We lease service robots to hotels, and the night porters keep asking for one that takes room-service orders up on its own. It should be a wheeled robot with two locked compartments, one order in each, and doors that open by themselves once the guest has identified themselves at a screen. Each compartment carries 10 kg and takes a 12-inch pizza box (310 mm square); one of them must also take a standing wine bottle, 300 mm tall. Food gets spilt, so cleaning has to be quick. We'd order 2,000 a year. It's a mid-priced product: hotels will pay for something solid, but not for show.

It lives indoors, on carpet, polished stone and in lifts. It has to turn round on the spot in a 600 mm passage, stay under 1.1 m tall and weigh less than 70 kg empty. We need at least 1.2 m/s on the level, 1 in 12 ramps when fully loaded, and sills up to 20 mm. It should run eight hours on a charge at an average of 70 W, then go back to our existing dock, whose two level, sprung electrodes sit 60 and 88 mm above the floor and touch the robot's back.

Guests and children will be around it. If the power fails or someone hits the stop button, it must pull up within 1 m from full speed on level stone, and stand still on a ramp. The goods stay locked without power, but staff must still be able to push the robot out of the way when it's flat. No trapped fingers in the doors, please. You'd be building it in our partner's plastics and sheet-metal shop. They'll pay for moulds but not for press tools for metal, and they have no welders, so plan around that.

## Design

**Turning in 600 mm**

The passage fixes the plan. If the robot turns on the spot, its farthest corner from the axle sets the width. Driven wheels at the rear with casters in front would be simplest, but with the axle 163 mm behind the middle the nose would sweep a radius of 420 mm, so the robot would need 840 mm. I put the driven wheels in the middle and two casters at each end. The base is 420 wide and 498 long with its bumper. The bumper's corner lies 264 mm from the centre, so it turns within 528 mm.

That gives six points on the floor. If all were rigid, front casters on a 20 mm sill would lift the axle 10 mm and the drive would lose its grip. So each wheel is sprung, with 14 mm of droop and 3 mm of bump.

**Keeping load on the tyres**

Laden, the robot has 63 + 20 = 83 kg, or 814 N. A 1 in 12 ramp takes 68 N, and rolling at 3 % another 24 N. At a wheel radius of 82.5 mm that is 92 × 0.0825 / 2 = 3.8 N m per wheel. I buy 24 V hub motors rated at 5.5 N m, 174 rpm, which is 1.5 m/s. There is no reducer to align.

Each motor has a spring-applied brake of 5 N m. Together they pull 2 × 5 / 0.0825 = 121 N. On polished stone I count on a friction of 0.4, so the tyres must carry at least 303 N. Two springs of 3.2 N/mm per wheel, compressed 18 mm, give 115 N; with the unsprung weight, the pair of tyres carries 306 N. That is barely enough, and on purpose: whatever the tyres carry, the casters don't, and the casters keep the robot upright. Fully laden they share the other 508 N, 127 N each against a rating of 400.

A swinging arm would be the cheaper suspension. With a pivot 80 mm up and an arm of 100 mm, 60 N of braking would shift 60 × 80 / 100 = 48 N off a tyre in one direction, and on stone it would slide. So each wheel hangs in a milled aluminium carrier on four ball bushings, which run on two upright 12 mm hardened rods. Drive and brake forces are then square to the slide and take nothing off the tyre. The rear rod floats in its hole until the carrier has placed it, so the bushings aren't pinched. A C45 block with four M6 screws clamps each axle by its flat; take it off and the wheel drops out through the bottom plate.

**Sills**

The skirt clears the floor by 26 mm, so a 20 mm sill passes under it. An acetal skid between each pair of casters slopes from 26 mm down to 8 mm above the floor. It rides up first and leaves the 75 mm casters only the last 8 mm to climb.

**A frame without welding**

The bottom plate is 8 mm steel and the deck 5 mm, held 164 mm apart by four hexagon posts and the four guide rods. Two Z-shaped shelves of 6 mm steel carry the casters below and the electronics on top. The sheet pieces are laser-cut and bent where needed, and the frame is screwed together.

The lidar needs a clear slot ahead and to both sides. A central column would block nothing ahead, but the battery is best in the middle, where it can be lifted straight up. I carry the column on two 5 mm steel bridges at the sides instead, behind the lidar. The scanner then sees about 250 of its 270 degrees. About 42 kg of column and cargo puts 206 N on each bridge, at 21.5 mm from screws to web: 206 × 21.5 / 317 = 14 MPa. The load also lies about 82 mm ahead of the bridges' middle, and the 17 N m from that adds some 43 MPa to each. The cable trunks climb beside the bridges, hidden in the same rises.

Above stand four aluminium uprights, 40 × 12, with a steel floor plate and two 6 mm aluminium plates, each of which is a cabin's ceiling and carries that cabin's door drive. The upper cabin stands on 35 mm feet to clear the lower drive.

**Two cabins**

The bottle decides the split. The upper cabin has 304 mm between the tray's rim and the ceiling, the lower 220. The moulded ABS liners are at least 326 mm wide inside. Each holds a loose polypropylene spill tray, which lifts out for washing.

One wide leaf per cabin would swing about 270 mm out behind the column, into the guest's legs. Two leaves swing out about 107 mm. One worm gearmotor drives both through a 5:1 gear pair and links; 40 rpm becomes 48 degrees/s, so 100 degrees take 2.1 s. The worm can't be driven back, and a sprung solenoid bolt holds each leaf, so the cargo stays locked without power.

A ring on the pinion slips at 1.1 N m, or 5.5 N m at the crank. At the meeting edge, 195 mm from the hinge, that is 28 N. Near the hinge, at about 43 mm, it would be nearly 130 N. So there the side skin ends in a soft rubber guard that leaves 25 mm between the hard edges. The motor's encoder also lets software reverse a stalled door.

**Power and stopping**

The pack is 25.2 V, 30 Ah, or 756 Wh; eight hours at 70 W use 560. It stands on the bottom plate and lifts out through a hatch under the lower tray. Two nickel-plated copper strips at the rear meet the dock. The stop button has two channels: one drops the motors' supply, the other the wheels' gate drivers and brake coils. While staff hold the release button, the brakes are fed from the pack or from a small reserve battery, 1.5 Ah at 0.8 A, so they can push a dead robot.

Besides the lidar there are two depth cameras, four sonars, six drop sensors and a bumper with 7 mm of travel. Wheel leads have slack for the 17 mm of suspension, and plugs that could be confused are keyed or labelled.

**Making and assembly**

At 2,000 a year, moulds pay for the shells, skins, leaves, liners and cap, mostly with 3 mm walls. Metal sheet stays with laser and press brake. Whether the partner can also mill and turn carriers, rods and posts must be asked. Symmetry saves variety: eight door arms come from two shapes, and a right leaf's stile is the left one turned over.

Assembly runs upward: bottom plate, casters and boards, wheels, deck, base shells, column, doors, skins, head. For a fuse, the base shells draw off level while the column stays on.

**Against the brief**

- Turning in 600 mm: met, 528. Height: met, 975 mm. Mass: met, 63 kg.
- 10 kg per cabin: the plates bear it, the liners' thin floors are to be tested. At midspan of the mid plate, 98 N × 341 / 4 = 8.4 N m; on only 150 mm of its width that is 9 MPa, against a yield of about 160. The upper liner's floor lies 1.3 mm above a gearmotor: its sag and creep must be worked out, and feet added if it touches.
- Pizza box: goes in, but lies on the tray's rim, not on its floor. Bottle: met, with 4 mm to spare.
- Speed: met; the motors reach 1.5 m/s, and the cap under "Stopping" leaves 1.2. Ramp: met, 3.8 of 5.5 N m, and 92 N of the tyres' 0.4 × 306 = 122 N.
- Stopping: from the motors' 1.5 m/s, 121 N on 83 kg would take 0.77 m and leave 0.15 s for the brakes to close. That is too thin for an emergency stop, so the wheel drivers cap the wheels at 139 rpm, which is 1.2 m/s: 121 N then takes 0.49 m, and even a friction of 0.25 gives 0.78 m. The stone's friction and the time that the brakes take to close are to be tested. The brakes hold 68 N on the ramp, but going down one only 121 - 68 = 53 N are left to stop the robot. So on ramps, which are marked in its map, the controller must cap it at 0.5 m/s on the way down, which is still to be programmed; at a friction of 0.4 it then stops in 0.2 m.
- 20 mm sill: to be tested. I expect it to need a run-up; it won't start from rest against a high sill. That stays open: the controller must learn to back off and run up, if the buyer accepts that; otherwise the casters must be larger.
- Eight hours: met by the sum above. Dock heights: met, 60 and 88 mm. But the strips lie 5 mm inside the shell, in an opening 80 mm wide; the buyer must tell us the electrodes' width and stroke. Quick cleaning: the trays lift out, the rest is to be tested.
- Locked without power, and pushable when flat: met, by sprung bolts and 1.5 / 0.8 = 1.9 hours of brake release.
- Doors that open at the screen: drives, display and fingerprint reader are drawn; the software isn't in the model yet.
- Fingers: to be tested. Price: not costed.

The weak spot is a push at the head, first sideways. With separately sprung wheels the far casters lift at an estimated 35 N at the head; the robot then leans until the springs and a tyre take over. The tyres stand 67 mm outside the casters, so 12 mm of bump would let it lean 12 / 67, or 10 degrees, before the near tyre met its stop. With children about that is too much, so the stop posts are 44 mm long and leave 3 mm: the stop meets after 2.6 degrees, while the far tyre is still on the floor. The rubber gives perhaps 5 mm more, which makes 7 degrees in all. With its centre of mass at about 0.28 m, the empty robot then topples at 618 × (0.166 - 0.28 × 0.12) / 0.95 = 86 N at the head; laden, with the centre at about 0.34 m, it takes 107 N. Forward it takes less: the front casters trail to 148 mm, and the tyres leave the floor at 14 / 148, so 618 × (0.148 - 0.28 × 0.095) / 0.95 = 79 N empty, 99 N laden. Until tests from all sides, empty and laden, show that this is enough, I count standing firm among children as missed; if it goes over too easily, the base must be wider and longer, and the track, casters and shells worked out anew within the 600 mm. The price of the long posts is more rocking on sills, where the tyres lift the whole robot up to 17 mm and tip it up to 6 degrees, so the 20 mm sill is to be tested laden and from no more than 1.2 m/s. The axle clamps need a load test. The rear shell is up to 6 mm thick along its rounded crease and may show a sink mark. And if the pack is dead and won't take charge, the lower cabin has to be opened by hand, with cap and both side skins off, before the pack comes out.

The model below doesn't have a wider or longer base. Its release waits for the toppling tests.

design.py (build123d, millimetres) builds the pieces and their assembly, and ends with product, the parts list, where each made piece names the folder of its shop programs. Its other words: bodies: what moves as one, the first standing still; joins: how the copies of a body hold; joints: a tree, each at 0 in the pose drawn; stops: copies that meet at the end of a range; loops: pins that close a linkage; couples: gears, screws, belts and cables; followers: pushed along until they touch; rolls: how it runs on the floor; springs: their two ends; order: each copy with the way it comes from, and how far; show: about six seconds of the product at work; along: threaded on before the wire is fixed; carries: the load of its use; yearly: how many are made in a year; spec: the ratings, loads, sizes and flows of such a product; drives: what moves each axis; tools: tool points with their payload; harnesses: wires and cables with their ends, holds and runs, cut to length. Part 1 of 4:

FILE: design.py
"""Hotel delivery robot: two cabins with powered doors on a sprung two-wheel base. X forward, Y left, Z up."""

import functools
import math

from build123d import *


WALL = 3
DRAFT = 1
SHUT_OFF = 3  # the lean of an edge along which the halves of a mould shut on each other
SEAM = 0.5
CORNER_R, ROOT_R = WALL / 2, 1  # inside corners of mouldings: between walls, and at the root of a rib
DRILL_POINT = 118
EDGE_BREAK = 0.3  # chamfer on the cut edges of bottom plate and floor plate
CLEAR = {2: 2.4, 3: 3.4, 4: 4.5, 5: 5.5, 6: 6.6}  # ISO 273 medium clearance holes
TAPPING_HOLE = 4.8  # clears a 4.2 tapping screw
LINER_HOLE = 5  # clears an M4 screw wherever a large moulding's shrinkage puts it

# Sculpted bodies. A row is one section: rear z and x, front z and x, half width,
# then the rear and the front corners, each along x and y.
REAR_SHELL_ROWS = [
    (37, -245, 37, 125, 210, 160, 160, 14, 14),
    (145, -243, 145, 122, 208, 158, 158, 14, 14),
    (165, -242, 165, 116, 207.5, 157, 157, 18, 14),
    (178, -240, 178, 103, 206.5, 155, 155, 24, 16),
    (192, -236, 192, 78, 205.5, 152, 153, 28, 20),
    (205, -231, 205, 56, 204.5, 148, 151, 28, 24),
    (215, -224, 215, 42, 203.5, 141, 147, 28, 28),
    (223, -204, 223, 32, 202.5, 114, 128, 27, 28),
    (236, -176, 236, 16, 201, 79, 80, 24, 26),
    (260, -148, 260, -5, 198, 39, 34, 18, 20),
    (285, -136, 282, -16, 195, 20, 16, 14, 12),
    (306, -131, 298, -19, 192.5, 14, 10, 12, 10),
]
FRONT_SHELL_ROWS = [
    (37, 13, 37, 245, 204, 10, 10, 156, 156),
    (160, 16, 160, 242.5, 201.5, 10, 10, 154, 154),
    (172, 17, 172, 241, 200.5, 10, 10, 153, 153),
    (181, 18, 181, 235, 197.5, 10, 10, 149, 149),
    (195, 19, 195, 223, 192, 10, 10, 141, 142),
    (209, 20, 209, 211, 186.5, 10, 10, 132, 134),
    (215, 21, 215, 204, 184, 10, 10, 128, 130),
]
CAP_ROWS = [
    (882, -200, 882, 200, 190, 85, 85, 85, 85),
    (888, -199.5, 889, 199.5, 189.5, 85, 85, 85, 85),
    (901, -196, 905, 195, 186, 83, 83, 83, 83),
    (918, -186, 925, 180, 173, 77, 77, 77, 77),
    (927, -177, 936, 155, 155, 69, 69, 69, 69),
    (931.5, -171, 938, 110, 138, 62, 62, 62, 62),
    (934.5, -166, 940.5, 74, 124, 56, 56, 57, 57),
    (936.5, -162, 951, 52, 114, 52, 52, 51, 51),
    (938, -159, 966, 32, 106, 48, 48, 48, 48),
    (939, -156, 975, 18, 101, 46, 46, 46, 46),
]
COLUMN_ROWS = [
    (260, -188, 260, 188, 190, 85, 85, 85, 85),
    (275, -194, 275, 194, 190, 85, 85, 85, 85),
    (305, -197, 305, 197, 190, 85, 85, 85, 85),
    (882, -200, 882, 200, 190, 85, 85, 85, 85),
]

# Chassis
PLATE_L, PLATE_W, PLATE_R, PLATE_T, PLATE_Z = 474, 404, 148, 8, 28
PLATE_TOP = PLATE_Z + PLATE_T
DECK_OUTLINE = -212, 188, 178, 105, 120  # rear, front, half width, rear and front radius
DECK_Z, DECK_T = 200, 5
DECK_TOP = DECK_Z + DECK_T
POST_FLATS, POST_L, END_THREAD_L = 14, DECK_Z - PLATE_TOP, 15
POST_THREAD_L = 22  # the deck's screws bite 15 before it meets the wheel springs, and draw it down
POSTS = [(x, side * y) for x, y in ((102, 160), (-130, 165)) for side in (1, -1)]
TRUNK_X, TRUNK_Y, BUSHING_D, TIE_MOUNT_H = -68, 122, 26, 4
BRIDGE_X, BRIDGE_Y, BRIDGE_L, BRIDGE_T, BRIDGE_WEB, BRIDGE_PITCH = -82, 150, 76, 5, 174, 27
BRIDGE_HOLES = [(BRIDGE_X + k * BRIDGE_PITCH, side * BRIDGE_Y) for side in (1, -1) for k in (-1, 0, 1)]
RAIL_L, RAIL_Y, RAIL_T = 212, 199, 4  # the curled edge of the rear shell draws off past it
RAIL_Z, RAIL_TOP, RAIL_FOOT = 48, 80, (20, 28)
RAIL_HOLES = [(end * (RAIL_L - RAIL_FOOT[0]) / 2, side * (RAIL_Y - 19)) for side in (1, -1) for end in (1, -1)]
HOOK_L, HOOK_Z, HOOK_WALL, HOOK_LAP, HOOK_PLAY = 120, 56, 2.4, 10, 0.4

# Wheels and suspension
WHEEL_D, WHEEL_W, HUB_D, TRACK = 165, 45, 139, 332
AXLE_Z = WHEEL_D / 2
SHAFT_D, SHAFT_FLATS, SHAFT_END_Y, SHAFT_SHOULDER_Y = 16, 13, TRACK / 2 - 68, TRACK / 2 - 39
BRAKE_D, BRAKE_Y = 80, SHAFT_SHOULDER_Y + 0.5
BACK_RING_D = 124  # the steel ring in the hub that returns the magnets' flux
# Each wheel slides by itself on two upright rods, so that neither drive nor brake takes load off its tyre.
DROOP, BUMP = 14, 3  # to the rubber stops: droop for a 25 mm step, and a robot that leans soon stands on its tyre
CARRIER, CARRIER_Z, CARRIER_LIP = (100, 30, 80), 58, 2
CARRIER_Y, CARRIER_TOP = SHAFT_SHOULDER_Y - CARRIER[1] / 2, CARRIER_Z + CARRIER[2]
ROD_D, ROD_PITCH, ROD_HOLE_D = 12, 72, 14
RODS = [(end * ROD_PITCH / 2, side * CARRIER_Y) for side in (1, -1) for end in (1, -1)]
# A carrier's front rod is its datum; the rear one floats in a clearance hole until it is screwed down
DATUM_RODS, FLOATING_RODS, COUNTERBORE_D, COUNTERBORE_H = RODS[::2], RODS[1::2], 12, 3.5
BALL_BUSH_D, BALL_BUSH_L = 21, 30  # LM12UU, in an H7 seat
BUSH_SPACER_L = CARRIER[2] - CARRIER_LIP - 2 * BALL_BUSH_L
CLAMP, CLAMP_PITCH, CLAMP_GAP = (42, 25, 12), (28, 12), 0.5
CLAMP_Y, CLAMP_Z = SHAFT_SHOULDER_Y - CLAMP[1] / 2, AXLE_Z - SHAFT_FLATS / 2 - CLAMP[2]
CLAMP_BAY_W, CLAMP_BAY_H = CLAMP[0] + 2, CLAMP_Z + CLAMP[2] + CLAMP_GAP - CARRIER_Z
SHAFT_SLOT_W, SHAFT_SLOT_H = SHAFT_D + 0.1, AXLE_Z + SHAFT_FLATS / 2 - CARRIER_Z
BUFFER_D, BUFFER_H, BUFFER_STUD_L, DROOP_RING_D, DROOP_RING_H = 20, 15, 6, 20, CARRIER_Z - DROOP - PLATE_TOP
BUMP_STOPS = [(0, CARRIER_Y), (0, -CARRIER_Y)]
STOP_POST_L, STOP_THREAD_L = DECK_Z - BUFFER_H - BUMP - CARRIER_TOP, 10
SEAT_T, SEAT_H = 3, 8
SPRING_Z = CARRIER_TOP + SEAT_T
SPRING_D, SPRING_WIRE, SPRING_COILS, SPRING_FITTED = 25, 2.5, 11, DECK_Z - SEAT_T - SPRING_Z
SPRING_FREE = SPRING_FITTED + 18  # four of 3.2 N/mm: the tyres carry 306 N, the least on which the brakes hold on stone

# Casters and their shelves
CASTER_X, CASTER_Y, CASTER_D, CASTER_TRAIL, CASTER_H, CASTER_WELL_D = 163, 99, 75, 15, 100, 113
CASTER_PITCH, CASTER_PLATE_T, CASTER_W = (54, 30), 2.5, 40
CASTERS = [(end * CASTER_X, side * CASTER_Y) for end in (1, -1) for side in (1, -1)]
SHELF_T, SHELF_W, SHELF_WEB_X, SHELF_END_X, HEAVY_BEND_R = 6, 264, 78, 204, 6
SHELF_TOP = CASTER_H + SHELF_T
SHELF_FEET = [(61, y) for y in (-94, -76, 76, 94)]
SHELF_BUSHING = 165, 0
# A skid between each pair of casters rides up a high sill, and leaves them its last 8 mm. Its sole, as (x, z):
SKID_SOLE = [(92, 26), (148, 8), (170, 8), (231, 26)]
SKID_W, SKID_SCREW_XS = 24, (138, 182)
SKID_HOLES = [(end * x, 0) for end in (1, -1) for x in SKID_SCREW_XS]

# Supply, boards and sensors of the base
# The pack stands on the bottom plate, and lifts out through a hatch in the lower cabin's floor.
BATTERY, BOX_T, BOX_Z, PAD, PAD_R = (108, 122, 171), 2, 60, (70, 100, 7), 8  # the pad is squeezed to 5
LID, LID_HOLES = (146, 130, 3), [(66, 0), (-66, 0)]
HATCH, HATCH_STANDOFF_D = (154, 170, 3), 7.1
HATCH_HOLES = [(x, y) for x in (55, -55) for y in (77, -77)]
PACK_SOCKET, PACK_SOCKET_AT, PACK_SOCKET_PITCH = (14, 28, 28), (-46, 0), 38  # off centre: a reversed pack stops 28 short
ISOLATOR_AT, ISOLATOR_D, ISOLATOR_L = (-150, -28), 22, 29
RESERVE, RESERVE_AT, RESERVE_PITCH = (70, 72, 19), (-124, -102), 80
BOX_HOLES = [(x, y) for x in (40, -40) for y in (79, -79)]
BOARD_T, BOARD_INSET, STANDOFF_L, STANDOFF_D = 1.6, 4.5, 12, 4.2
POWER_BOARD, POWER_BOARD_AT = (96, 124), (-138, 0)
DRIVER_BOARD, DRIVER_BOARDS_AT = (96, 64), [(-138, 97), (-138, -97)]
CONTROL_BOARD, CONTROL_BOARD_AT = (96, 90), (143, 84)
COMPUTER, COMPUTER_AT, COMPUTER_PITCH = (76, 80, 36), (138, -90), (86, 24)
SOCKET_Z = 120
REAR_SOCKETS = {"supply": (-60, (7, 7, 6)), "lidar": (-78, (12, 7, 13)), "network": (-96, (12, 7, 13))}  # y, size
SIDE_SOCKETS = {"raised": (112, (12.5, 5, 12)), "level": (134, (12.5, 5, 12)), "bus": (162, (10, 5.8, 5))}  # x, size
LIDAR_X, LIDAR_Z, LIDAR_W = 158, 187, 50
LIDAR_HOLES = [(20, 20), (-20, -20)]
LIDAR_BRACKET_PITCH = 26, 92
PANEL_X, PANEL_W, PANEL_T = 210, 170, 2
PANEL_FEET = [(196, 54), (196, -54)]
PANEL_BUSHING_Y, PANEL_BUSHING_Z = 39, 130
SONAR_Y, SONAR_Z, SONAR_D = 70, 148, 20
CAMERA, CAMERA_PITCH, CAMERA_SOCKET = (90, 25, 25), 45, 10
CAMERA_KNEE_Z, CAMERA_TILT, CAMERA_RISE = 164, 40, 16
FAN_W, FAN_PITCH, FAN_Z = 40, 32, 137
# Drop sensors: at the front, beside the front casters ahead of the tyres, and at the rear. They guard creeping, turning
# and docking; at speed the level depth camera, 58 degrees high, watches the floor from 270 ahead.
DROP_SENSORS, DROP_PITCH = [(x, side * y) for x, y in ((222, 54), (124, 176), (-222, 54)) for side in (1, -1)], 20
CONTACT, CONTACT_X, CONTACT_ZS, CONTACT_PITCH = (70, 14, 2), -237.5, (60, 88), 44
CONTACT_FEET, CONTACT_ANGLE = [(-217, 12), (-217, -12)], (60, 30, 76, 5)  # height, foot, length, wall

# Bumper
BUMPER_TOP, BUMPER_END_X, BUMPER_TRAVEL = 68, 156, 7
BUMPER_PROUD = SWITCH_STROKE = BUMPER_TRAVEL + 1  # its whole stroke lies ahead of the shell
BUMPER_FRONT = FRONT_SHELL_ROWS[0][3] + BUMPER_PROUD
GUIDE, GUIDE_X, GUIDE_AXIS_Z = (20, 66, 28), 203, 54
GUIDE_SPRING_Y, GUIDE_SWITCH_Y, GUIDE_SCREW_Y, GUIDE_POCKET = 26, 9, 17.5, (9, 8)
GUIDE_FACE, PLUNGER_REACH = GUIDE_X + GUIDE[0] / 2, 20
BUMPER_WEB_X = GUIDE_FACE + PLUNGER_REACH
BUMPER_SPRING_D, BUMPER_SPRING_WIRE, BUMPER_SPRING_FITTED = 8.5, 0.7, PLUNGER_REACH + GUIDE_POCKET[1]
BUMPER_SPRING_COILS, BUMPER_SPRING_FREE = 10, 38
# It floats on three upright pins: a fork on the middle one, and at each end an eye that is wider than its pin by the
# stroke. So it swings as freely as it slides, and a knock ends on the nearest pin or on the stop rib
BUMPER_PINS, BUMPER_PIN_D, BUMPER_PIN_L = [(229, 0), (152, 172), (152, -172)], 6, 6.5
BUMPER_EYE_D, BUMPER_EYES = BUMPER_PIN_D + BUMPER_TRAVEL, [(x + BUMPER_TRAVEL / 2, y) for x, y in BUMPER_PINS[1:]]
GLIDE_D, GLIDE_T, LUG_T, LUG_Z = 18, 1.6, 2.6, PLATE_TOP + BUMPER_PIN_L / 2

# Slot and base shells
SHELL_Z, SLOT_Z, SKIRT_Z = FRONT_SHELL_ROWS[0][0], FRONT_SHELL_ROWS[-1][0], PLATE_Z - 2
SLOT_OUTLINE = -220, 198, 179, 118, 125
FRONT_SHELL_HOLES = [(168, 70), (168, -70), (125, 140), (125, -140)]
REAR_SHELL_HOLES = [(-186, 45), (-186, -45), (-165, 112), (-165, -112)]
WINDOW, WINDOW_X, WINDOW_Z = (84, 20, 1.5), 223, 195

# Column
COLUMN_Z0, COLUMN_Z1, COLUMN_HALF = COLUMN_ROWS[0][0], COLUMN_ROWS[-1][0], COLUMN_ROWS[0][4]
DOOR_SEAM_X, FRONT_SEAM_Y, DOOR_GAP = -154, 120, 1.2
SOFT_EDGE, SOFT_LAP, SOFT_LAP_T = 24, 8, 1.2  # a finger has 25 between the hard edges of leaf and skin

# Column frame and cabins
FLOOR_Z, FLOOR_T, CEILING_T, CEILING_BEND_R, BOARD_LIFT = 261, 6, 6, 9, 8
FLOOR_TOP = FLOOR_Z + FLOOR_T
MID_TOP, HEAD_TOP = 514, 872
LEVELS = MID_TOP, HEAD_TOP
UPRIGHT, UPRIGHT_XS, UPRIGHT_Y, UPRIGHT_PITCH = (40, 12), (-70, 85), 176.5, 24
UPRIGHT_L = HEAD_TOP - CEILING_T - FLOOR_TOP
UPRIGHTS = [(x, side * UPRIGHT_Y) for side in (1, -1) for x in UPRIGHT_XS]
UPRIGHT_HOLES = [(x + k * UPRIGHT_PITCH / 2, y) for x, y in UPRIGHTS for k in (1, -1)]
MID_SCREW_Z = MID_TOP + 18
SIDE_TABS, FRONT_TABS = [(2, 178), (42, 178)], [(174, 95), (174, -95)]
SKIN_TABS = [*SIDE_TABS, *[(x, -y) for x, y in SIDE_TABS], *FRONT_TABS]
TAB_T, DOWEL_D, DOWEL_L, DOWEL_SEAT_D = 2, 3, 8, 2.97
LINER_HALF, LINER_R, LINER_MOUTH_X, LINER_DRAFT = 169.5, 62, -150, 0.6
LOWER_CABIN = 8, MID_TOP - FLOOR_TOP - CEILING_T - SEAM, 189, 193  # foot, height, front at the floor and at the top
UPPER_CABIN = 35, HEAD_TOP - MID_TOP - CEILING_T - SEAM, 192, 195.5
LINER_FEET = [(x, side * y) for x, y in ((-130, 45), (120, 132)) for side in (1, -1)]
MIDDLE_FEET, FOOT_FLOOR = {LOWER_CABIN: [(92, 0), (-92, 0), (0, 100), (0, -100)], UPPER_CABIN: [(-42, 0)]}, 4
LINER_GATE_D = 7  # under the first middle foot
CABIN_FLOORS = FLOOR_TOP + LOWER_CABIN[0] + WALL, MID_TOP + UPPER_CABIN[0] + WALL
TRAY_H, TRAY_WALL, TRAY_LIP_X, TRAY_LIP_H = 10, 2, LINER_MOUTH_X - 3.5, 6
TRAY_GATE_D = 3  # under the middle of the floor

# Doors and their drives
HINGE_X, HINGE_Y, DOOR_SWING, PIN_D, BUSH_D, END_PLAY = -112, 176, 100, 6, 9, 0.3
HINGE_PIN_L, MIDDLE_PIN_L, PIN_THREAD_L = 7, 25, 6
ARM_T, ARM_LIFT, ARM_TAB_X, ARM_TAB_H, ARM_SCREW_H, ARM_SCREW_YS = 3, 3, -183, 24, 17, (102, 128)
STILE, STILE_X, STILE_Y, STILE_END = (8, 40), ARM_TAB_X + ARM_T, sum(ARM_SCREW_YS) / 2, 10
LEAF_SCREW_YS, RIB_PITCH, RIB_ROOT, RIB_TIP, EDGE_RIB_Y = (102, 122), 30, 1.8, 1.4, 7
LOWER_LEAF, UPPER_LEAF = (COLUMN_Z0, 530), (531.5, COLUMN_Z1 - 1)
FOOT_ARM_ZS = FLOOR_TOP + ARM_LIFT, MID_TOP + 21
HEAD_ARM_ZS = tuple(z + ARM_LIFT for z in LEVELS)
LEAF_RIBS = [
    [(foot + head + ARM_T) / 2 + (k - (count - 1) / 2) * RIB_PITCH for k in range(count)]
    for foot, head, count in zip(FOOT_ARM_ZS, HEAD_ARM_ZS, (7, 10))
]
LEAF_GAP, SEAL_W, SEAL_DEPTH, SEAL_Z, SEAL_XS = 3, 4.2, 4, 285, (-195, -197)  # soft foam, squeezed into the gap
MODULE, WHEEL_TEETH, PINION_TEETH, BACKLASH = 1.25, 85, 17, 0.2
CRANK_X, CRANK_Y, CRANK_R, CRANK_ANGLE = 80, MODULE * WHEEL_TEETH / 2, 40, -65
CRANK_H, GEAR_Z, GEAR_W, MAGNET_R, PINION_H = ARM_LIFT + ARM_T, 0.5, 5, 46, 6.2
CRANK_GATE_R, CRANK_GATE_D = 9, 3  # on the web, clear of the hub's thrust face
PINION_X = CRANK_X + MODULE * (WHEEL_TEETH + PINION_TEETH) / 2
THROW = Vector(CRANK_R, 0).rotate(Axis.Z, CRANK_ANGLE)
LINK_RUN, LINK_W, LINK_T, LINK_EYE_D = Vector(HINGE_X - CRANK_X, HINGE_Y - CRANK_Y), 16, 2, 7
LINK_PIN_D, HUB_SEAT_D, CLUTCH_D, CLUTCH_W = 5, 12, 14, 5
HUB_FLANGE_D, HUB_FLANGE_T, HUB_COLLAR_D, HUB_GROOVE_W, LEAD_IN = 16, 0.8, CLUTCH_D - 0.2, CLUTCH_W + 0.2, 0.4
HUB_H = HUB_FLANGE_T + PINION_H
DOOR_STOP_D, DOOR_STOP_L, DOOR_STOP_SEAT_D, DOOR_STOP_R = 6, 12, 5.97, 24  # the arm's neck meets it 1 degree past open
DOOR_STOP = Vector(HINGE_X, HINGE_Y) + Vector(DOOR_STOP_R, -DOOR_STOP_D / 2).rotate(Axis.Z, CRANK_ANGLE - DOOR_SWING - 1)
DOOR_STOPS = [(DOOR_STOP.X, side * DOOR_STOP.Y) for side in (1, -1)]
MOTOR_SHAFT_D, MOTOR_SHAFT_FLAT, PINION_BORE, MOTOR_PLATE_T = 6, 2.5, 5.97, 3
MOTOR_HOLES = [(x, y) for x in (9, -9) for y in (9, -24)]  # 4632 worm gearbox, from its shaft
MOTOR_FEET = [(23, 10), (23, -28), (-6, 23)]
ARM_EDGE, LATCH_REACH, LATCH_BITE, LATCH_STROKE, LATCH_PITCH, LATCH_AXIS_H = 68, 32, 4, 5, 38, 5
LATCH_BODY, RELEASE_PIN_Y, RELEASE_PIN_H = (48, 28, 24), 12, 31
LATCH_Y = HINGE_Y - ARM_EDGE + LATCH_BITE - LATCH_REACH
END_SENSOR_R, END_SENSOR_PITCH = 61, 16
GUARD_LIFT, GUARD_T = 12, 1.5
BAFFLE_X, BAFFLE_Y, BAFFLE_W, BAFFLE_H = HINGE_X - 4, 105.5, 18, 22
GUARD_FEET = [(x, side * y) for x, y in ((-30, 62), (118, 101)) for side in (1, -1)]

# Head
RECESS_X, RECESS_D, RECESS_Z, RECESS_DEPTH, CUP_WALL = 108, 76, 933, 9, 2.2
STOP_BUTTON_AT, BUTTONS_AT = (108, 100, 931), [(-112, 126, 926), (-82, 126, 926)]  # the two small buttons
STOP_STROKE, BUTTON_STROKE = 3.5, 2
GLASS, GLASS_R, DISPLAY = (171, 195, 1.5), 43, (100, 165, 6)
CAP_TAB_X, CAP_TAB_Y, CAP_TAB_W, CAP_TAB_H = 194.5, 55, 20, 22
CAP_TABS = [(end * CAP_TAB_X, side * CAP_TAB_Y) for end in (1, -1) for side in (1, -1)]
CAP_SCREW_X, CAP_SCREW_Z = CAP_TAB_X + WALL, COLUMN_Z1 + 6  # in the front and rear rim, outside the locked doors

# Electronics of the column
DOOR_BOARD, DOOR_BOARD_AT = (84, 52), (18, 138)
CABIN_CAMERA_AT, CABIN_CAMERA_PITCH = (-12, 0), 40
HEAD_BOARD, HEAD_BOARD_AT = (72, 100), (-90, 0)
SPEAKERS, SPEAKER_PITCH = [(90, 138), (90, -138)], 46
ANTENNAS = [(x, -142) for x in (-25, 5, 35)]
HEAD_SOCKETS = {
    "network": (25, -28, (21, 16, 14)),
    "supply": (31, 32, (6, 8, 7)),
    "upper camera": (31, 4, (5, 10, 6)),
    "reader": (31, 18, (5, 10, 6)),
    "lower camera": (31, -10, (5, 10, 6)),
    "left speaker": (18, 45, (6, 5, 6)),
    "right speaker": (18, -45, (6, 5, 6)),
    "screen": (-28, 0, (6, 32, 6)),
    "antenna 1": (-14, -45, (3, 3, 1.3)),
    "antenna 2": (-5, -45, (3, 3, 1.3)),
    "antenna 3": (4, -45, (3, 3, 1.3)),
}


def lean(height, degrees=DRAFT):
    return height * math.tan(math.radians(degrees))


def ring(z0, x0, z1, x1, half, a0, b0, a1, b1):
    """A rectangle with elliptical corners on the plane that rises from z0 at x0 to z1 at x1."""

    def at(x, y):
        return Vector(x, y, z0 + (z1 - z0) * (x - x0) / (x1 - x0))

    corners = [
        (at(x1, half - b1), at(x1, half), at(x1 - a1, half)),
        (at(x0 + a0, half), at(x0, half), at(x0, half - b0)),
        (at(x0, b0 - half), at(x0, -half), at(x0 + a0, -half)),
        (at(x1 - a1, -half), at(x1, -half), at(x1, b1 - half)),
    ]
    edges = []
    for corner, following in zip(corners, corners[1:] + corners[:1]):
        edges += [Edge.make_bezier(*corner, weights=[1, math.sqrt(0.5), 1]), Edge.make_line(corner[2], following[0])]
    return Wire(edges)


def even(rows):
    """Rows at even steps, on curves that pass through the given ones without overshooting them."""
    steps = [max(math.dist(a[:2], b[:2]), math.dist(a[2:4], b[2:4])) for a, b in zip(rows, rows[1:])]
    rates = [[(v - u) / h for u, v in zip(a, b)] for a, b, h in zip(rows, rows[1:], steps)]
    between = [[2 * p * q / (p + q) if p * q > 0 else 0 for p, q in zip(a, b)] for a, b in zip(rates, rates[1:])]
    slopes, count, out = [rates[0], *between, rates[-1]], max(32, round(sum(steps) / 12)), []
    for i in range(count):
        s, k = i * sum(steps) / (count - 1), 0
        while k < len(steps) - 1 and s > steps[k]:
            s, k = s - steps[k], k + 1
        t, h = s / steps[k], steps[k]
        weights = (1 + 2 * t) * (1 - t) ** 2, t * t * (3 - 2 * t), t * (1 - t) ** 2 * h, t * t * (t - 1) * h
        columns = zip(rows[k], rows[k + 1], slopes[k], slopes[k + 1])
        out.append([sum(w * v for w, v in zip(weights, column)) for column in columns])
    return out


def sculpted(rows, wall=0):
    """The smooth solid through the rows; with a wall, the room inside it, which runs 1 past the open bottom."""
    rows, sections = even(rows), []
    for k, (z0, x0, z1, x1, half, a0, b0, a1, b1) in enumerate(rows):
        below, above = rows[max(k - 1, 0)], rows[min(k + 1, len(rows) - 1)]
        dz0, dx0, dz1, dx1, dy = (v - u for u, v in zip(below[:5], above[:5]))
        rear, front, side = math.atan2(dx0, dz0), math.atan2(-dx1, dz1), math.atan2(-dy, (dz0 + dz1) / 2)
        in0, in1, in_y = (wall * math.cos(angle) for angle in (rear, front, side))
        down0, down1 = (wall * math.sin(angle) if k else bool(wall) for angle in (rear, front))
        corners = a0 - in0, b0 - in_y, a1 - in1, b1 - in_y
        sections.append(ring(z0 - down0, x0 + in0, z1 - down1, x1 - in1, half - in_y, *corners))
    return Solid.make_loft(sections)


def outline(z, rear, front, half, rear_r, front_r, grow=0):
    """A level face with round corners, grown outward all round."""
    with BuildSketch(Plane.XY.offset(z)) as plan:
        with Locations(((rear + front) / 2, 0)):
            Rectangle(front - rear + 2 * grow, 2 * (half + grow))
        fillet(plan.vertices().group_by(Axis.X)[0], rear_r + grow)
        fillet(plan.vertices().group_by(Axis.X)[-1], front_r + grow)
    return plan.sketch.face()


def tapered(shape, z0, z1, grow=0, degrees=DRAFT):
    """A prism of that outline, which widens upward by the draft."""
    faces = outline(z0, *shape, grow), outline(z1, *shape, grow + lean(z1 - z0, degrees))
    return Solid.make_loft([face.outer_wire() for face in faces], ruled=True)


def polygon(plane, points):
    return plane * Face(Wire.make_polygon([(u, v, 0) for u, v in points]))


def prism(plane, points, reach=300):
    """A polygon drawn out to both sides of its plane."""
    return Solid.extrude(polygon(plane.offset(-reach), points), plane.z_dir * 2 * reach)


def block(x0, x1, y0, y1, z0, z1):
    return Solid.make_box(x1 - x0, y1 - y0, z1 - z0, Plane((x0, y0, z0)))


def cone(at, way, d, length, degrees=DRAFT):
    """A boss or a core pin: d across where it starts, and wider by the draft along its way."""
    return Solid.make_cone(d / 2, d / 2 + lean(length, degrees), length, Plane(at, z_dir=way))


def gate_pocket(x, y, z, d):
    """The dimple in an underside that a sprue stands in; a drill's point takes its stub off below the face."""
    return Solid.make_cone(d / 2, 0, lean(d / 2, 90 - DRILL_POINT / 2), Plane((x, y, z)))


def half_section(*points):
    """The face of (radius, z) points that a round piece is revolved from."""
    return polygon(Plane.XZ, points)


def bent(plane, points, thickness, radius):
    """The section of a bent sheet, from the corners of its middle line and its inner bend radius."""
    with BuildSketch(plane) as section:
        with BuildLine():
            FilletPolyline(*points, radius=radius + thickness / 2)
        trace(line_width=thickness)
    return section.sketch


def grid(pitch, at=(0, 0)):
    return [(at[0] + i * pitch[0] / 2, at[1] + j * pitch[1] / 2) for i in (1, -1) for j in (1, -1)]


def pair(at, along_x=0, along_y=0):
    return [(at[0] + k * along_x / 2, at[1] + k * along_y / 2) for k in (1, -1)]


def board_holes(size, at=(0, 0)):
    return grid([side - 2 * BOARD_INSET for side in size], at)


def facing(at, way, across=None):
    """The place whose z axis points that way."""
    return Plane(at, x_dir=across, z_dir=way).location


def holes(points, d, plane=Plane.XY):
    """Through holes in the piece that is being built."""
    with Locations(*[plane.location * Pos(*point) for point in points]):
        Hole(d / 2, PLATE_L / 2)


def blend(shapes, radius=CORNER_R, mode=Mode.ADD):
    """Adds shapes to the piece that is being built, or cuts them from it, and rounds the edges where they meet it."""
    add(shapes, mode=mode)
    fillet(edges(Select.NEW), radius)


def edges_between(*bodies):
    """The edges of the piece that is being built, in which the skins of those bodies meet."""
    skins = [body.shell() for body in bodies]
    return edges().filter_by(lambda edge: all(skin.distance_to(edge @ 0.5) < 0.01 for skin in skins))


def round_bottom(body, radius):
    return body.fillet(radius, body.edges().group_by(Axis.Z)[0])


def countersunk(points, size, plane):
    """Clearance holes with the countersink of ISO 10642."""
    with Locations(*[facing((x, y, plane.origin.Z), plane.z_dir) for x, y in points]):
        CounterSinkHole(CLEAR[size] / 2, 1.12 * size, counter_sink_angle=90)


def blind_threads(places, size, core, length):
    """Tapped holes, each drilled 3 deeper than its thread."""
    with Locations(*places):
        Hole(size / 2, length)
        Hole(core / 2, length + 3)


def gear(teeth, turn=0):
    """Involute teeth of 20 degrees; the first is centred at that angle."""
    pitch_r, pressure = MODULE * teeth / 2, math.radians(20)
    base_r, root_r, tip_r = pitch_r * math.cos(pressure), pitch_r - 1.25 * MODULE, pitch_r + MODULE
    start_r = max(base_r, root_r)

    def flank(r, tooth, side):
        roll = math.acos(min(base_r / r, 1))
        half = (math.pi * MODULE / 2 - BACKLASH) / (2 * pitch_r) + math.tan(pressure) - pressure - math.tan(roll) + roll
        return Vector(r, 0).rotate(Axis.Z, turn + 360 * tooth / teeth + side * math.degrees(half))

    edges = []
    for k in range(teeth):
        for side in (-1, 1):
            edges.append(Edge.make_three_point_arc(*(flank(r, k, side) for r in (start_r, pitch_r, tip_r))))
            if start_r > root_r:
                edges.append(Edge.make_line(flank(root_r, k, side), flank(start_r, k, side)))
        edges.append(Edge.make_line(flank(tip_r, k, -1), flank(tip_r, k, 1)))
        edges.append(Edge.make_line(flank(root_r, k, 1), flank(root_r, k + 1, -1)))
    return Face(Wire(edges))


UP, DOWN, AHEAD, BEHIND, LEFT, RIGHT = (0, 0, 1), (0, 0, -1), (1, 0, 0), (-1, 0, 0), (0, 1, 0), (0, -1, 0)
UNDERSIDE = Plane((0, 0, 0), AHEAD, DOWN)
SCREEN_LOW, SCREEN_HIGH = (Vector(x, 0, z) for z, x in (CAP_ROWS[-1][:2], CAP_ROWS[-1][2:4]))
SCREEN = Plane((SCREEN_LOW + SCREEN_HIGH) / 2, SCREEN_HIGH - SCREEN_LOW, (SCREEN_HIGH - SCREEN_LOW).cross(Vector(LEFT)))
SKYWARD = Vector(AHEAD).rotate(Axis.Y, -CAMERA_TILT)
WINDOW_SEAT = Plane((WINDOW_X, 0, WINDOW_Z), LEFT, SKYWARD).offset(-WINDOW[2])
LEVEL_CAMERA = Plane((PANEL_X, 0, SONAR_Z), RIGHT, AHEAD)
RAISED_CAMERA = Plane(Vector(PANEL_X, 0, CAMERA_KNEE_Z) + SKYWARD.cross(Vector(LEFT)) * CAMERA_RISE, LEFT, SKYWARD)
COMPUTER_REAR, COMPUTER_SIDE = COMPUTER_AT[0] - COMPUTER[0] / 2, COMPUTER_AT[1] + COMPUTER[1] / 2
COMPUTER_SOCKETS = {
    **{name: (facing((COMPUTER_REAR, y, SOCKET_Z), BEHIND, LEFT), size) for name, (y, size) in REAR_SOCKETS.items()},
    **{name: (facing((x, COMPUTER_SIDE, SOCKET_Z), LEFT, AHEAD), size) for name, (x, size) in SIDE_SOCKETS.items()},
}
END_SENSORS = [
    Pos(CRANK_X, -CRANK_Y) * Rot(Z=180 - CRANK_ANGLE + swing) * Pos(END_SENSOR_R, 0) for swing in (0, DOOR_SWING)
]
END_SENSOR_HOLES = [
    tuple((place * Pos(*p)).position)[:2] for place in END_SENSORS for p in pair((0, 0), 0, END_SENSOR_PITCH)
]
LATCH_HOLES = grid((LATCH_PITCH, 2 * LATCH_Y), (HINGE_X, 0))
FITTING_HOLES = [*END_SENSOR_HOLES, *LATCH_HOLES, *pair(CABIN_CAMERA_AT, 0, CABIN_CAMERA_PITCH)]
SPEAKER_HOLES = [p for at in SPEAKERS for p in pair(at, 0, SPEAKER_PITCH)]
DROP_HOLES = [p for at in DROP_SENSORS for p in pair(at, 0, DROP_PITCH)]
CLAMP_HOLES = [p for side in (1, -1) for p in grid(CLAMP_PITCH, (0, side * CLAMP_Y))]
MOTOR_STANDOFFS = [(PINION_X + x, CRANK_Y + y) for x, y in MOTOR_FEET]
MID_STANDOFFS = [*MOTOR_STANDOFFS, *board_holes(DOOR_BOARD, DOOR_BOARD_AT)]
HEAD_STANDOFFS = [*MID_STANDOFFS, *board_holes(HEAD_BOARD, HEAD_BOARD_AT)]
FRONT_STANDOFFS = board_holes(CONTROL_BOARD, CONTROL_BOARD_AT)
REAR_STANDOFFS = [
    *board_holes(POWER_BOARD, POWER_BOARD_AT),
    *[p for at in DRIVER_BOARDS_AT for p in board_holes(DRIVER_BOARD, at)],
]


# ---------------------------------------------------------------- Shells of the base


def slot_recess(wall=0):
    """The room for the slot liner and the slot above it; with a wall, the plastic round that room too."""
    return tapered(SLOT_OUTLINE, SLOT_Z - WALL - wall, 320, SEAM + wall)


def rear_recess(wall=0):
    """The same in the rear shell, where its wall is high and has a round foot."""
    return round_bottom(slot_recess(wall), CORNER_R + wall)


def front_shell_room(more=0):
    """The room that the front shell takes under the rear one, with a seam beside and above it."""
    return Pos(Z=SEAM) * sculpted(FRONT_SHELL_ROWS, -SEAM - more)


def column_room():
    """The room that the column takes between the rises."""
    return tapered((-260, 260, COLUMN_HALF, 10, 10), COLUMN_Z0 - 1, 320, SEAM, 0.5)


def front_shell_edge(shift=0):
    """All that lies behind the front shell, which tucks 9 under the edge of the rear shell."""
    edge = [(x - 9 + shift, z) for _, _, z, x, *_ in REAR_SHELL_ROWS[1:7]]
    foot = edge[0][0] + lean(edge[0][1], SHUT_OFF)
    return prism(Plane.XZ, [(-50, 0), (foot, 0), *edge, (edge[-1][0] - 1, 240), (-50, 240)])


def bumper_notch(gap):
    top, end = BUMPER_TOP + gap, BUMPER_END_X - gap * (BUMPER_TRAVEL + 1)
    return prism(Plane.XZ, [(end - 8, SHELL_Z - 17), (end + 10, top - 7), (end + 20, top), (300, top), (300, SHELL_Z - 17)])


def shell_ports(end, openings):
    """The slide that forms two sonar ports and the openings (z, width, height, radius) at one end."""
    ports = [cone((end * 228, side * SONAR_Y, SONAR_Z), (end, 0, 0), SONAR_D + 0.5, 90) for side in (1, -1)]
    for z, width, height, radius in openings:
        with BuildPart() as port:
            for x, grow in ((228, 0), (318, lean(90, 0.6))):
                with BuildSketch(Plane.YZ.offset(end * x)), Locations((0, z)):
                    RectangleRounded(width + 2 * grow, height + 2 * grow, radius + grow)
            loft(ruled=True)
        ports.append(port.part.solid())
    return ports


def front_ports():
    """Openings for the sonars and the level depth camera."""
    return shell_ports(1, [(SONAR_Z, CAMERA[0], 20, 8)])


def rear_ports():
    """Openings for the sonars, the charging contacts and the fan."""
    vents = [(FAN_Z + 8 * k, FAN_W, 3.5, 1.5) for k in range(-2, 3)]
    return shell_ports(-1, [(sum(CONTACT_ZS) / 2, CONTACT[0] + 10, 50, 5), *vents])


def deck_bosses(points):
    """Bosses under a shell's ledge, which stand on the deck."""
    blend([cone((x, y, DECK_TOP), UP, 9.5, SLOT_Z - DECK_TOP - 2 * WALL + 1) for x, y in points], ROOT_R)
    add([cone((x, y, SLOT_Z), DOWN, CLEAR[4], 15) for x, y in points], mode=Mode.SUBTRACT)


def make_rear_shell():
    inside, recess_wall = sculpted(REAR_SHELL_ROWS, WALL), rear_recess(WALL)
    with BuildPart() as shell:
        add(sculpted(REAR_SHELL_ROWS))
        add(inside - recess_wall, mode=Mode.SUBTRACT)
        add(rear_recess(), mode=Mode.SUBTRACT)
        add(column_room(), mode=Mode.SUBTRACT)
        add(front_shell_room(), mode=Mode.SUBTRACT)
        fillet(edges_between(recess_wall, inside), ROOT_R)
        # Opening that clears the bridges, so that the shell draws off rearward
        half = [(-172, 60), (-132, 132), (-123, BRIDGE_WEB + 1.5), (60, BRIDGE_WEB + 1.5)]
        add(prism(Plane.XY.offset(240), [*half, *[(x, -y) for x, y in half[::-1]]], 38), mode=Mode.SUBTRACT)
        deck_bosses(REAR_SHELL_HOLES)
        add(rear_ports(), mode=Mode.SUBTRACT)
    return shell.part


def make_front_shell():
    with BuildPart() as shell:
        add(sculpted(FRONT_SHELL_ROWS))
        room = sculpted(FRONT_SHELL_ROWS, WALL) - block(0, 300, -300, 300, SLOT_Z - WALL, 300)
        add(room - slot_recess(WALL), mode=Mode.SUBTRACT)
        add([slot_recess(), bumper_notch(1)], mode=Mode.SUBTRACT)
        add(front_shell_edge(), mode=Mode.SUBTRACT)
        # Opening in the ledge, with a bay for the lidar
        half = [(0, 150), (90, 150), (150, 70), (150, 30), (LIDAR_X + 29, 30)]
        add(prism(Plane.XY.offset(SLOT_Z), [*half, *[(x, -y) for x, y in half[::-1]]], 8), mode=Mode.SUBTRACT)
        deck_bosses(FRONT_SHELL_HOLES)
        # Seat and aperture of the camera window
        with BuildSketch(WINDOW_SEAT):
            RectangleRounded(WINDOW[0] + 0.4, WINDOW[1] + 0.4, 4.2)
        with BuildSketch(WINDOW_SEAT.offset(3)), Locations((0, 1.9)):
            RectangleRounded(WINDOW[0] + 0.8, WINDOW[1] + 4.2, 4.4)
        loft(ruled=True, mode=Mode.SUBTRACT)
        with BuildSketch(WINDOW_SEAT):
            RectangleRounded(WINDOW[0] - 6, WINDOW[1] - 5, 2)
        extrude(amount=6, dir=UP, both=True, mode=Mode.SUBTRACT)
        add([cone((192, side * 110, 185), UP, 4, 40) for side in (1, -1)], mode=Mode.SUBTRACT)
        add(front_ports(), mode=Mode.SUBTRACT)
    return shell.part


def make_camera_window():
    with BuildPart() as pane:
        with BuildSketch():
            RectangleRounded(*WINDOW[:2], 4)
        extrude(amount=WINDOW[2])
    return pane.part


def bumper_body(wall=0, past=0):
    half, _, _, radius, _ = FRONT_SHELL_ROWS[0][4:]
    face = outline(SHELL_Z - past, -100, BUMPER_FRONT, half, 20, radius, -wall)
    return Solid.extrude(face, (0, 0, BUMPER_TOP - SHELL_Z + 2 * past))


def bumper_lug(plan):
    """A level lug of that plan, which thickens toward the wall by its draft."""
    tip = min(x for x, _ in plan)
    thin, thick = LUG_T / 2, LUG_T / 2 + lean(BUMPER_FRONT - tip, 0.55)
    side = [(tip, LUG_Z - thin), (BUMPER_FRONT, LUG_Z - thick), (BUMPER_FRONT, LUG_Z + thick), (tip, LUG_Z + thin)]
    return prism(Plane.XZ, side) & prism(Plane.XY, plan)


def bumper_rib(y, *ends):
    """A drafted rib on the springs' level, between two ends of (x, width, height)."""
    return Solid.make_loft([Wire.make_rect(w, h, Plane((x, y, GUIDE_AXIS_Z), LEFT, AHEAD)) for x, w, h in ends])


def bumper_roots(z0, z1, radius):
    """Rounds the long corners in which level ribs meet the bumper's wall, between two heights."""
    roots = edges_between(bumper_body(WALL, 1)).filter_by_position(Axis.Z, z0, z1)
    fillet(roots.filter_by(lambda edge: edge.length > 2 * WALL and abs((edge % 0.5).Z) < 0.1), radius)


def bumper_moulding():
    with BuildPart() as bumper:
        add(bumper_body())
        add(bumper_body(WALL, 1), mode=Mode.SUBTRACT)
        add(bumper_notch(0), mode=Mode.INTERSECT)
        # Ledge that slides under the shell and covers the gap
        x, z, front = BUMPER_END_X + 22, BUMPER_TOP - 1.8, BUMPER_FRONT
        ledge = prism(Plane.XZ, [(x, z - 0.7), (front, z - 1.4), (front, z + 1.4), (x, z + 0.7)])
        add((ledge & bumper_body(WALL / 2)) - Pos(X=-BUMPER_PROUD) * bumper_body(WALL, 1))
        bumper_roots(z - WALL, z, CORNER_R)
        # Web that works the switches, stop rib, and a seat with a tongue for each spring
        x, z = BUMPER_WEB_X, GUIDE_AXIS_Z
        features = [prism(Plane.XZ, [(x, z - 0.9), (front, z - 1.1), (front, z + 1.1), (x, z + 0.9)], 130)]
        features.append(bumper_rib(0, (GUIDE_FACE + BUMPER_TRAVEL, 1.6, 11), (front, 2.3, 13)))
        for y in (GUIDE_SPRING_Y, -GUIDE_SPRING_Y):
            features += [bumper_rib(y, (x, 1.8, 11), (front, 2.3, 13)), bumper_rib(y, (x - 6, 1.6, 5.8), (x, 1.8, 6.8))]
        # Fork for the middle pin, and lugs for the end pins, stepped in to pass inside the shell's edge
        (x, _), (end_x, end_y), _ = BUMPER_PINS
        jaw, throat = BUMPER_PIN_D / 2 + 0.2, x + BUMPER_PIN_D / 2 + BUMPER_TRAVEL + SEAM
        half = [(throat, jaw), (x - 6, jaw + 0.2), (x - 8, jaw + 1.2), (x - 8, 12), (front, 16)]
        features.append(bumper_lug([*half, *[(u, -v) for u, v in half[::-1]]]))
        lug = [(-10, -12), (60, -14), (60, 18), (7, 18), (5, 15), (-10, 11)]
        features += [bumper_lug([(end_x + u, side * (end_y + v)) for u, v in lug]) for side in (1, -1)]
        add([feature & bumper_body(WALL / 2) for feature in features])
        bumper_roots(LUG_Z, GUIDE_AXIS_Z + WALL, ROOT_R)
    return bumper.part


def make_bumper():
    with BuildPart() as bumper:
        add(bumper_moulding())
        with Locations(*[(x, y, LUG_Z) for x, y in BUMPER_EYES]):
            Hole(BUMPER_EYE_D / 2, LUG_T)
    return bumper.part


def hook_section():
    """The (y, z) corners of a shell hook; its back leans with the shell's wall, a glue line away."""
    (z0, *_, y0), (z1, *_, y1) = (row[:5] for row in REAR_SHELL_ROWS[:2])
    outer, inner, roof, tip = RAIL_Y + HOOK_PLAY, RAIL_Y - RAIL_T - HOOK_PLAY, RAIL_TOP + 1, RAIL_TOP - HOOK_LAP
    back = [(round(y0 - WALL - 0.05 + (y1 - y0) * (z - z0) / (z1 - z0), 2), z) for z in (HOOK_Z, roof + HOOK_WALL)]
    leg = [(inner - HOOK_WALL, roof + HOOK_WALL), (inner - HOOK_WALL, tip), (inner - 1, tip), (inner, tip + 3), (inner, roof)]
    wall = back[1][0] - HOOK_WALL
    rib = [(wall, HOOK_Z + 4), (outer, HOOK_Z + 6), (outer, HOOK_Z + 6 - HOOK_WALL)]
    return [*back, *leg, (wall, roof), *rib]


def make_shell_hook():
    """Bonded inside each wing of the rear shell: its rib bears on the side rail and its lip hooks behind."""
    with BuildPart() as hook:
        extrude(polygon(Plane.YZ, hook_section()), HOOK_L / 2, both=True)
    return hook.part


def pillar(side, wall=0):
    """The wall round a bridge and a trunk cable."""
    past, wires = bool(wall), []
    for z, rear, front, half in ((SLOT_Z - WALL - past, -138, 22, 74), (COLUMN_Z0 - 2 + past, -136, -9, 72)):
        wires.append(Pos(0, side * 180) * outline(z, rear, front, half, 14, 14, -wall).outer_wire())
    return Solid.make_loft(wires, ruled=True)


def make_slot_liner():
    with BuildPart() as liner:
        extrude(outline(SLOT_Z - WALL, *SLOT_OUTLINE, 5), WALL)
        blend([pillar(side) for side in (1, -1)])
        add([pillar(side, WALL) for side in (1, -1)], mode=Mode.SUBTRACT)
        add(round_bottom(tapered(SLOT_OUTLINE, SLOT_Z - WALL, COLUMN_Z0, 0, -DRAFT), CORNER_R), mode=Mode.INTERSECT)
        with BuildSketch(Plane.XY.offset(SLOT_Z)), Locations((LIDAR_X, 0)):
            RectangleRounded(LIDAR_W + 3, LIDAR_W + 3, 5)
        extrude(amount=-WALL, mode=Mode.SUBTRACT)
        holes(FRONT_SHELL_HOLES + REAR_SHELL_HOLES, LINER_HOLE)
        # Openings for the battery's lid and for a finger on the isolator
        cover_opening(LID, SEAM, SLOT_Z - WALL, SLOT_Z)
        holes([ISOLATOR_AT], ISOLATOR_D + 6)
    return liner.part


PLATE_OUTLINE = -PLATE_L / 2, PLATE_L / 2, PLATE_W / 2, PLATE_R, PLATE_R


def make_skirt():
    with BuildPart() as skirt:
        extrude(outline(0, *PLATE_OUTLINE, WALL), PLATE_TOP - SKIRT_Z)
        fillet(skirt.edges().group_by(Axis.Z)[0], 2)
        extrude(outline(PLATE_Z - SKIRT_Z, *PLATE_OUTLINE), PLATE_T, mode=Mode.SUBTRACT)
        extrude(outline(0, *PLATE_OUTLINE, -5), PLATE_TOP, mode=Mode.SUBTRACT)
    return skirt.part


# ---------------------------------------------------------------- Skins and doors of the column


@functools.cache
def column(wall=0):
    return sculpted(COLUMN_ROWS, wall)


def column_wall(plan, z0, z1):
    """The part of the column's wall that lies in a polygon of the plan, between two heights."""
    return (prism(Plane.XY.offset((z0 + z1) / 2), plan, (z1 - z0) / 2) & column()) - column(WALL)


def door_seam(gap=0):
    """Two points of the seam behind a side skin, which leans the way that the leaf leaves."""
    return [(DOOR_SEAM_X - gap - 3, 150), (DOOR_SEAM_X - gap + 2, 200)]

def seam_band(start, stop):
    """The strip of the plan that lies between two distances ahead of that seam."""
    return [*door_seam(-start), *door_seam(-stop)[::-1]]


def skin_tabs(points, way):
    """Tabs that drop on the floor plate's dowels and are screwed to the top plate."""
    for x, y in points:
        for z in (FLOOR_TOP, HEAD_TOP):
            tip = Plane(Vector(x, y, z) - Vector(way) * 6, Vector(UP).cross(Vector(way)), way)
            ends = ((tip, 7, TAB_T), (tip.offset(36), 8, TAB_T))
            wires = [polygon(plane, [(-w, 0), (w, 0), (w, h), (-w, h)]).outer_wire() for plane, w, h in ends]
            add(Solid.make_loft(wires, ruled=True) & column(WALL / 2))
            with Locations((x, y, z)):
                Hole((CLEAR[4] if z == HEAD_TOP else DOWEL_D + 0.2) / 2, 4)


@functools.cache
def side_skin():
    with BuildPart() as skin:
        edge = FRONT_SEAM_Y + SEAM / 2
        add(column_wall([*door_seam(-SOFT_EDGE), (220, 200), (220, edge), (0, edge)], COLUMN_Z0 + SEAM, COLUMN_Z1 - SEAM))
        # Rebate for the edge guard
        add(prism(Plane.XY, seam_band(0, SOFT_EDGE + SOFT_LAP), COLUMN_Z1) - column(SOFT_LAP_T), mode=Mode.SUBTRACT)
        skin_tabs(SIDE_TABS, LEFT)
        # Ribs that bear on the uprights
        tip, root = UPRIGHT_Y + UPRIGHT[1] / 2, COLUMN_HALF - WALL / 2
        for z in (340, 430, 580, 680, 780):
            add(prism(Plane.YZ, [(tip, z - 0.75), (root, z - 0.9), (root, z + 0.9), (tip, z + 0.75)], 100))
    return skin.part


def mirrored(piece):
    with BuildPart() as twin:
        add(piece)
        mirror(about=Plane.XZ, mode=Mode.REPLACE)
    return twin.part


def make_left_skin():
    return side_skin()


def make_right_skin():
    return mirrored(side_skin())


def make_left_edge_guard():
    """A soft lip on the skin's rear edge, which gives way to a finger as the leaf shuts."""
    with BuildPart() as guard:
        add(column_wall(seam_band(0, SOFT_EDGE + SOFT_LAP), COLUMN_Z0 + SEAM, COLUMN_Z1 - SEAM))
        add(prism(Plane.XY, seam_band(SOFT_EDGE, 2 * SOFT_EDGE), COLUMN_Z1 + 1) & column(SOFT_LAP_T), mode=Mode.SUBTRACT)
    return guard.part


def make_right_edge_guard():
    return mirrored(make_left_edge_guard())


def make_front_skin():
    with BuildPart() as skin:
        edge = FRONT_SEAM_Y - SEAM / 2
        add(column_wall([(150, edge), (220, edge), (220, -edge), (150, -edge)], COLUMN_Z0 + SEAM, COLUMN_Z1 - SEAM))
        skin_tabs(FRONT_TABS, AHEAD)
    return skin.part


def stile_screws(level):
    """Where the two arms of a left leaf are screwed to its stile, as (y, z)."""
    heights = FOOT_ARM_ZS[level] + ARM_SCREW_H, HEAD_ARM_ZS[level] + ARM_T - ARM_SCREW_H
    return [(y, z) for z in heights for y in ARM_SCREW_YS]


def leaf_screws(level):
    """Where a left leaf is screwed to its stile, on four of its ribs, as (y, z)."""
    ribs = LEAF_RIBS[level]
    return [(y, z) for z in ribs[:: len(ribs) // 3] for y in LEAF_SCREW_YS]


def rib_section(at):
    """The drafted section of a leaf's rib, from the stile's face to the wall."""
    root = COLUMN_ROWS[-1][1]
    return [(STILE_X, at - RIB_TIP / 2), (STILE_X, at + RIB_TIP / 2), (root, at + RIB_ROOT / 2), (root, at - RIB_ROOT / 2)]


@functools.cache
def left_leaf(level):
    """A door leaf, ribbed from its meeting edge to beyond the bosses for its stile."""
    (z0, z1), heights = (LOWER_LEAF, UPPER_LEAF)[level], LEAF_RIBS[level]
    with BuildPart() as ribs:
        add([prism(Plane.XZ.offset(-EDGE_RIB_Y - 80), rib_section(z), 80) for z in heights])
        add(prism(Plane.XY.offset((heights[0] + heights[-1]) / 2), rib_section(EDGE_RIB_Y), (heights[-1] - heights[0]) / 2))
        add([cone((STILE_X, y, z), BEHIND, 8.4, 30, 0.6) for y, z in leaf_screws(level)])
        add(column(WALL / 2), mode=Mode.INTERSECT)
        add([cone((STILE_X, y, z), BEHIND, 3.35, 30, -0.5) for y, z in leaf_screws(level)], mode=Mode.SUBTRACT)
    with BuildPart() as leaf:
        add(column_wall([*door_seam(DOOR_GAP), (-220, 200), (-220, LEAF_GAP / 2), (-160, LEAF_GAP / 2)], z0 + SEAM, z1))
        add(ribs.part)
    return leaf.part


def make_lower_left_leaf():
    return left_leaf(0)


def make_lower_right_leaf():
    return mirrored(left_leaf(0))


def make_upper_left_leaf():
    return left_leaf(1)


def make_upper_right_leaf():
    return mirrored(left_leaf(1))


# ---------------------------------------------------------------- Head

CAP_WELLS = [((RECESS_X, 0, RECESS_Z), RECESS_D, 68), (STOP_BUTTON_AT, 30, 16.2), *[(at, 22, 16.2) for at in BUTTONS_AT]]


def screen_floor(wall):
    """All that lies above the underside of the screen's seat."""
    return Solid.extrude(Face.make_rect(500, 500, SCREEN.offset(-GLASS[2] - wall * 5 / 6)), SCREEN.z_dir * 20)


def cap_wells(wall=0):
    """The wells for the reader and the buttons; with a wall, the plastic round them too."""
    wells = [facing(at, UP, BEHIND) * cone((0, 0, -wall), UP, d + 2 * wall, 30, 3) for at, d, _ in CAP_WELLS]
    return [round_bottom(well, ROOT_R + wall) for well in wells]


def cap_room():
    """The room under the cap, less the floors of the screen's seat and of the wells."""
    wells = cap_wells(WALL)
    with BuildPart() as room:
        add(sculpted(CAP_ROWS, WALL))
        blend(screen_floor(WALL), WALL, Mode.SUBTRACT)
        blend(wells[:2], mode=Mode.SUBTRACT)
        blend(wells[2:], ROOT_R / 2, Mode.SUBTRACT)  # the two small wells stand close together
    return room.part


def cap_screw_seats(end):
    """The slide that forms the two sunk screw holes at one end of the cap."""
    seats = [(end * CAP_SCREW_X, side * CAP_TAB_Y, CAP_SCREW_Z) for side in (1, -1)]
    return [cone(at, (end, 0, 0), 8.2, 40) + cone(at, (-end, 0, 0), CLEAR[4] + 0.2, WALL + 1, -DRAFT) for at in seats]


def upright_rib(x, y, z, length, width):
    """A rib that starts at that height and widens upward by its draft."""
    ends = [(z + height, 2 * lean(height, 0.55)) for height in (0, 35)]
    return Solid.make_loft([Wire.make_rect(length + grow, width + grow, Plane((x, y, at), AHEAD, UP)) for at, grow in ends])


def make_top_cap():
    with BuildPart() as cap:
        add(sculpted(CAP_ROWS))
        add(cap_room(), mode=Mode.SUBTRACT)
        # Seat of the glass, and window for the display behind it
        for depth, grow in ((-GLASS[2], 0.3), (1, 0.95)):
            with BuildSketch(SCREEN.offset(depth)):
                RectangleRounded(GLASS[0] + 2 * grow, GLASS[1] + 2 * grow, GLASS_R + grow)
        loft(ruled=True, mode=Mode.SUBTRACT)
        with BuildSketch(SCREEN):
            RectangleRounded(DISPLAY[0] + 5, DISPLAY[1] + 4, 2)
        extrude(amount=6, dir=UP, both=True, mode=Mode.SUBTRACT)
        add(cap_wells(), mode=Mode.SUBTRACT)
        for at, _, hole in CAP_WELLS:
            with Locations(at):
                Hole(hole / 2, 2 * WALL)
        # Speaker slots in the front shoulder
        with BuildSketch(Plane.XY.offset(900)), Locations((184, 55), (184, -55)), GridLocations(0, 7, 1, 5):
            Rectangle(9, 2.5)
        extrude(amount=35, mode=Mode.SUBTRACT)
        # At each tab of the top plate a pad for the screw, a rib that rests on the tab and one beside it
        within = sculpted(CAP_ROWS, WALL / 2)
        for x, y in CAP_TABS:
            pad = upright_rib(x + math.copysign(4 + lean(HEAD_TOP + CAP_TAB_H - COLUMN_Z1, 0.55), x), y, COLUMN_Z1, 8, 12)
            rest = upright_rib(x, y, HEAD_TOP + CAP_TAB_H, 2 * CEILING_T, RIB_TIP)
            cheek = upright_rib(x, y + math.copysign(CAP_TAB_W / 2 + 1.1, y), CAP_SCREW_Z, 2 * CEILING_T, RIB_TIP)
            add([rib & within for rib in (pad, rest, cheek)])
        add(cap_screw_seats(1) + cap_screw_seats(-1), mode=Mode.SUBTRACT)
    return cap.part


def make_reader_cup():
    rim, floor = RECESS_D / 2 - 0.3, -RECESS_DEPTH
    brim, foot, heel, neck = (32.5, CUP_WALL), (21, floor), (22, floor - CUP_WALL), (33.5, 0)
    with BuildPart() as cup:
        top = (rim - 0.1, CUP_WALL), brim, foot, (12.6, floor)
        revolve(half_section(*top, (12.6, floor - CUP_WALL), heel, neck, (rim, 0)), Axis.Z)
        for corners, radius in (((foot, neck), CORNER_R), ((heel, brim), CORNER_R + CUP_WALL), ([(rim, 0)], ROOT_R)):
            fillet([cup.edges().sort_by_distance((0, r, z))[0] for r, z in corners], radius)
    return cup.part


# ---------------------------------------------------------------- Chassis


def turned_round(points):
    return [(-x, -y) for x, y in points]


GUIDE_HOLES = pair((GUIDE_X, 0), 0, 2 * GUIDE_SCREW_Y)
SHELF_HOLES = SHELF_FEET + turned_round(SHELF_FEET)
LIDAR_BRACKET_HOLES = grid(LIDAR_BRACKET_PITCH, (LIDAR_X, 0))
PACK_SOCKET_HOLES = pair(PACK_SOCKET_AT, 0, PACK_SOCKET_PITCH)
RESERVE_HOLES = pair(RESERVE_AT, 0, RESERVE_PITCH)


def make_bottom_plate():
    with BuildPart() as plate:
        with BuildSketch():
            RectangleRounded(PLATE_L, PLATE_W, PLATE_R)
            with Locations(*CASTERS):
                Circle(CASTER_WELL_D / 2, mode=Mode.SUBTRACT)
            # Each wheel drops out with its brake, once its clamp is off
            with GridLocations(0, TRACK, 1, 2):
                RectangleRounded(WHEEL_D + 4, WHEEL_W + 5, 6, mode=Mode.SUBTRACT)
            for length, edge in ((BRAKE_D + 4, BRAKE_Y - 2), (CLAMP_BAY_W + 2, SHAFT_END_Y - 10)):
                with GridLocations(0, edge + TRACK / 2, 1, 2):
                    RectangleRounded(length, TRACK / 2 - edge, 4, mode=Mode.SUBTRACT)
        extrude(amount=PLATE_T)
        countersunk(POSTS + DATUM_RODS + SHELF_HOLES, 6, UNDERSIDE)
        with Locations(*under(FLOATING_RODS, 0)):
            CounterBoreHole(CLEAR[6] / 2, COUNTERBORE_D / 2, COUNTERBORE_H)
        countersunk(GUIDE_HOLES, 4, UNDERSIDE)
        holes(RAIL_HOLES, 5)
        holes(CONTACT_FEET + BUMPER_PINS, 4)
        holes(DROP_HOLES + PACK_SOCKET_HOLES, 3)
        holes(SKID_HOLES, TAPPING_HOLE)
        holes(DROP_SENSORS, 9)
    return plate.part
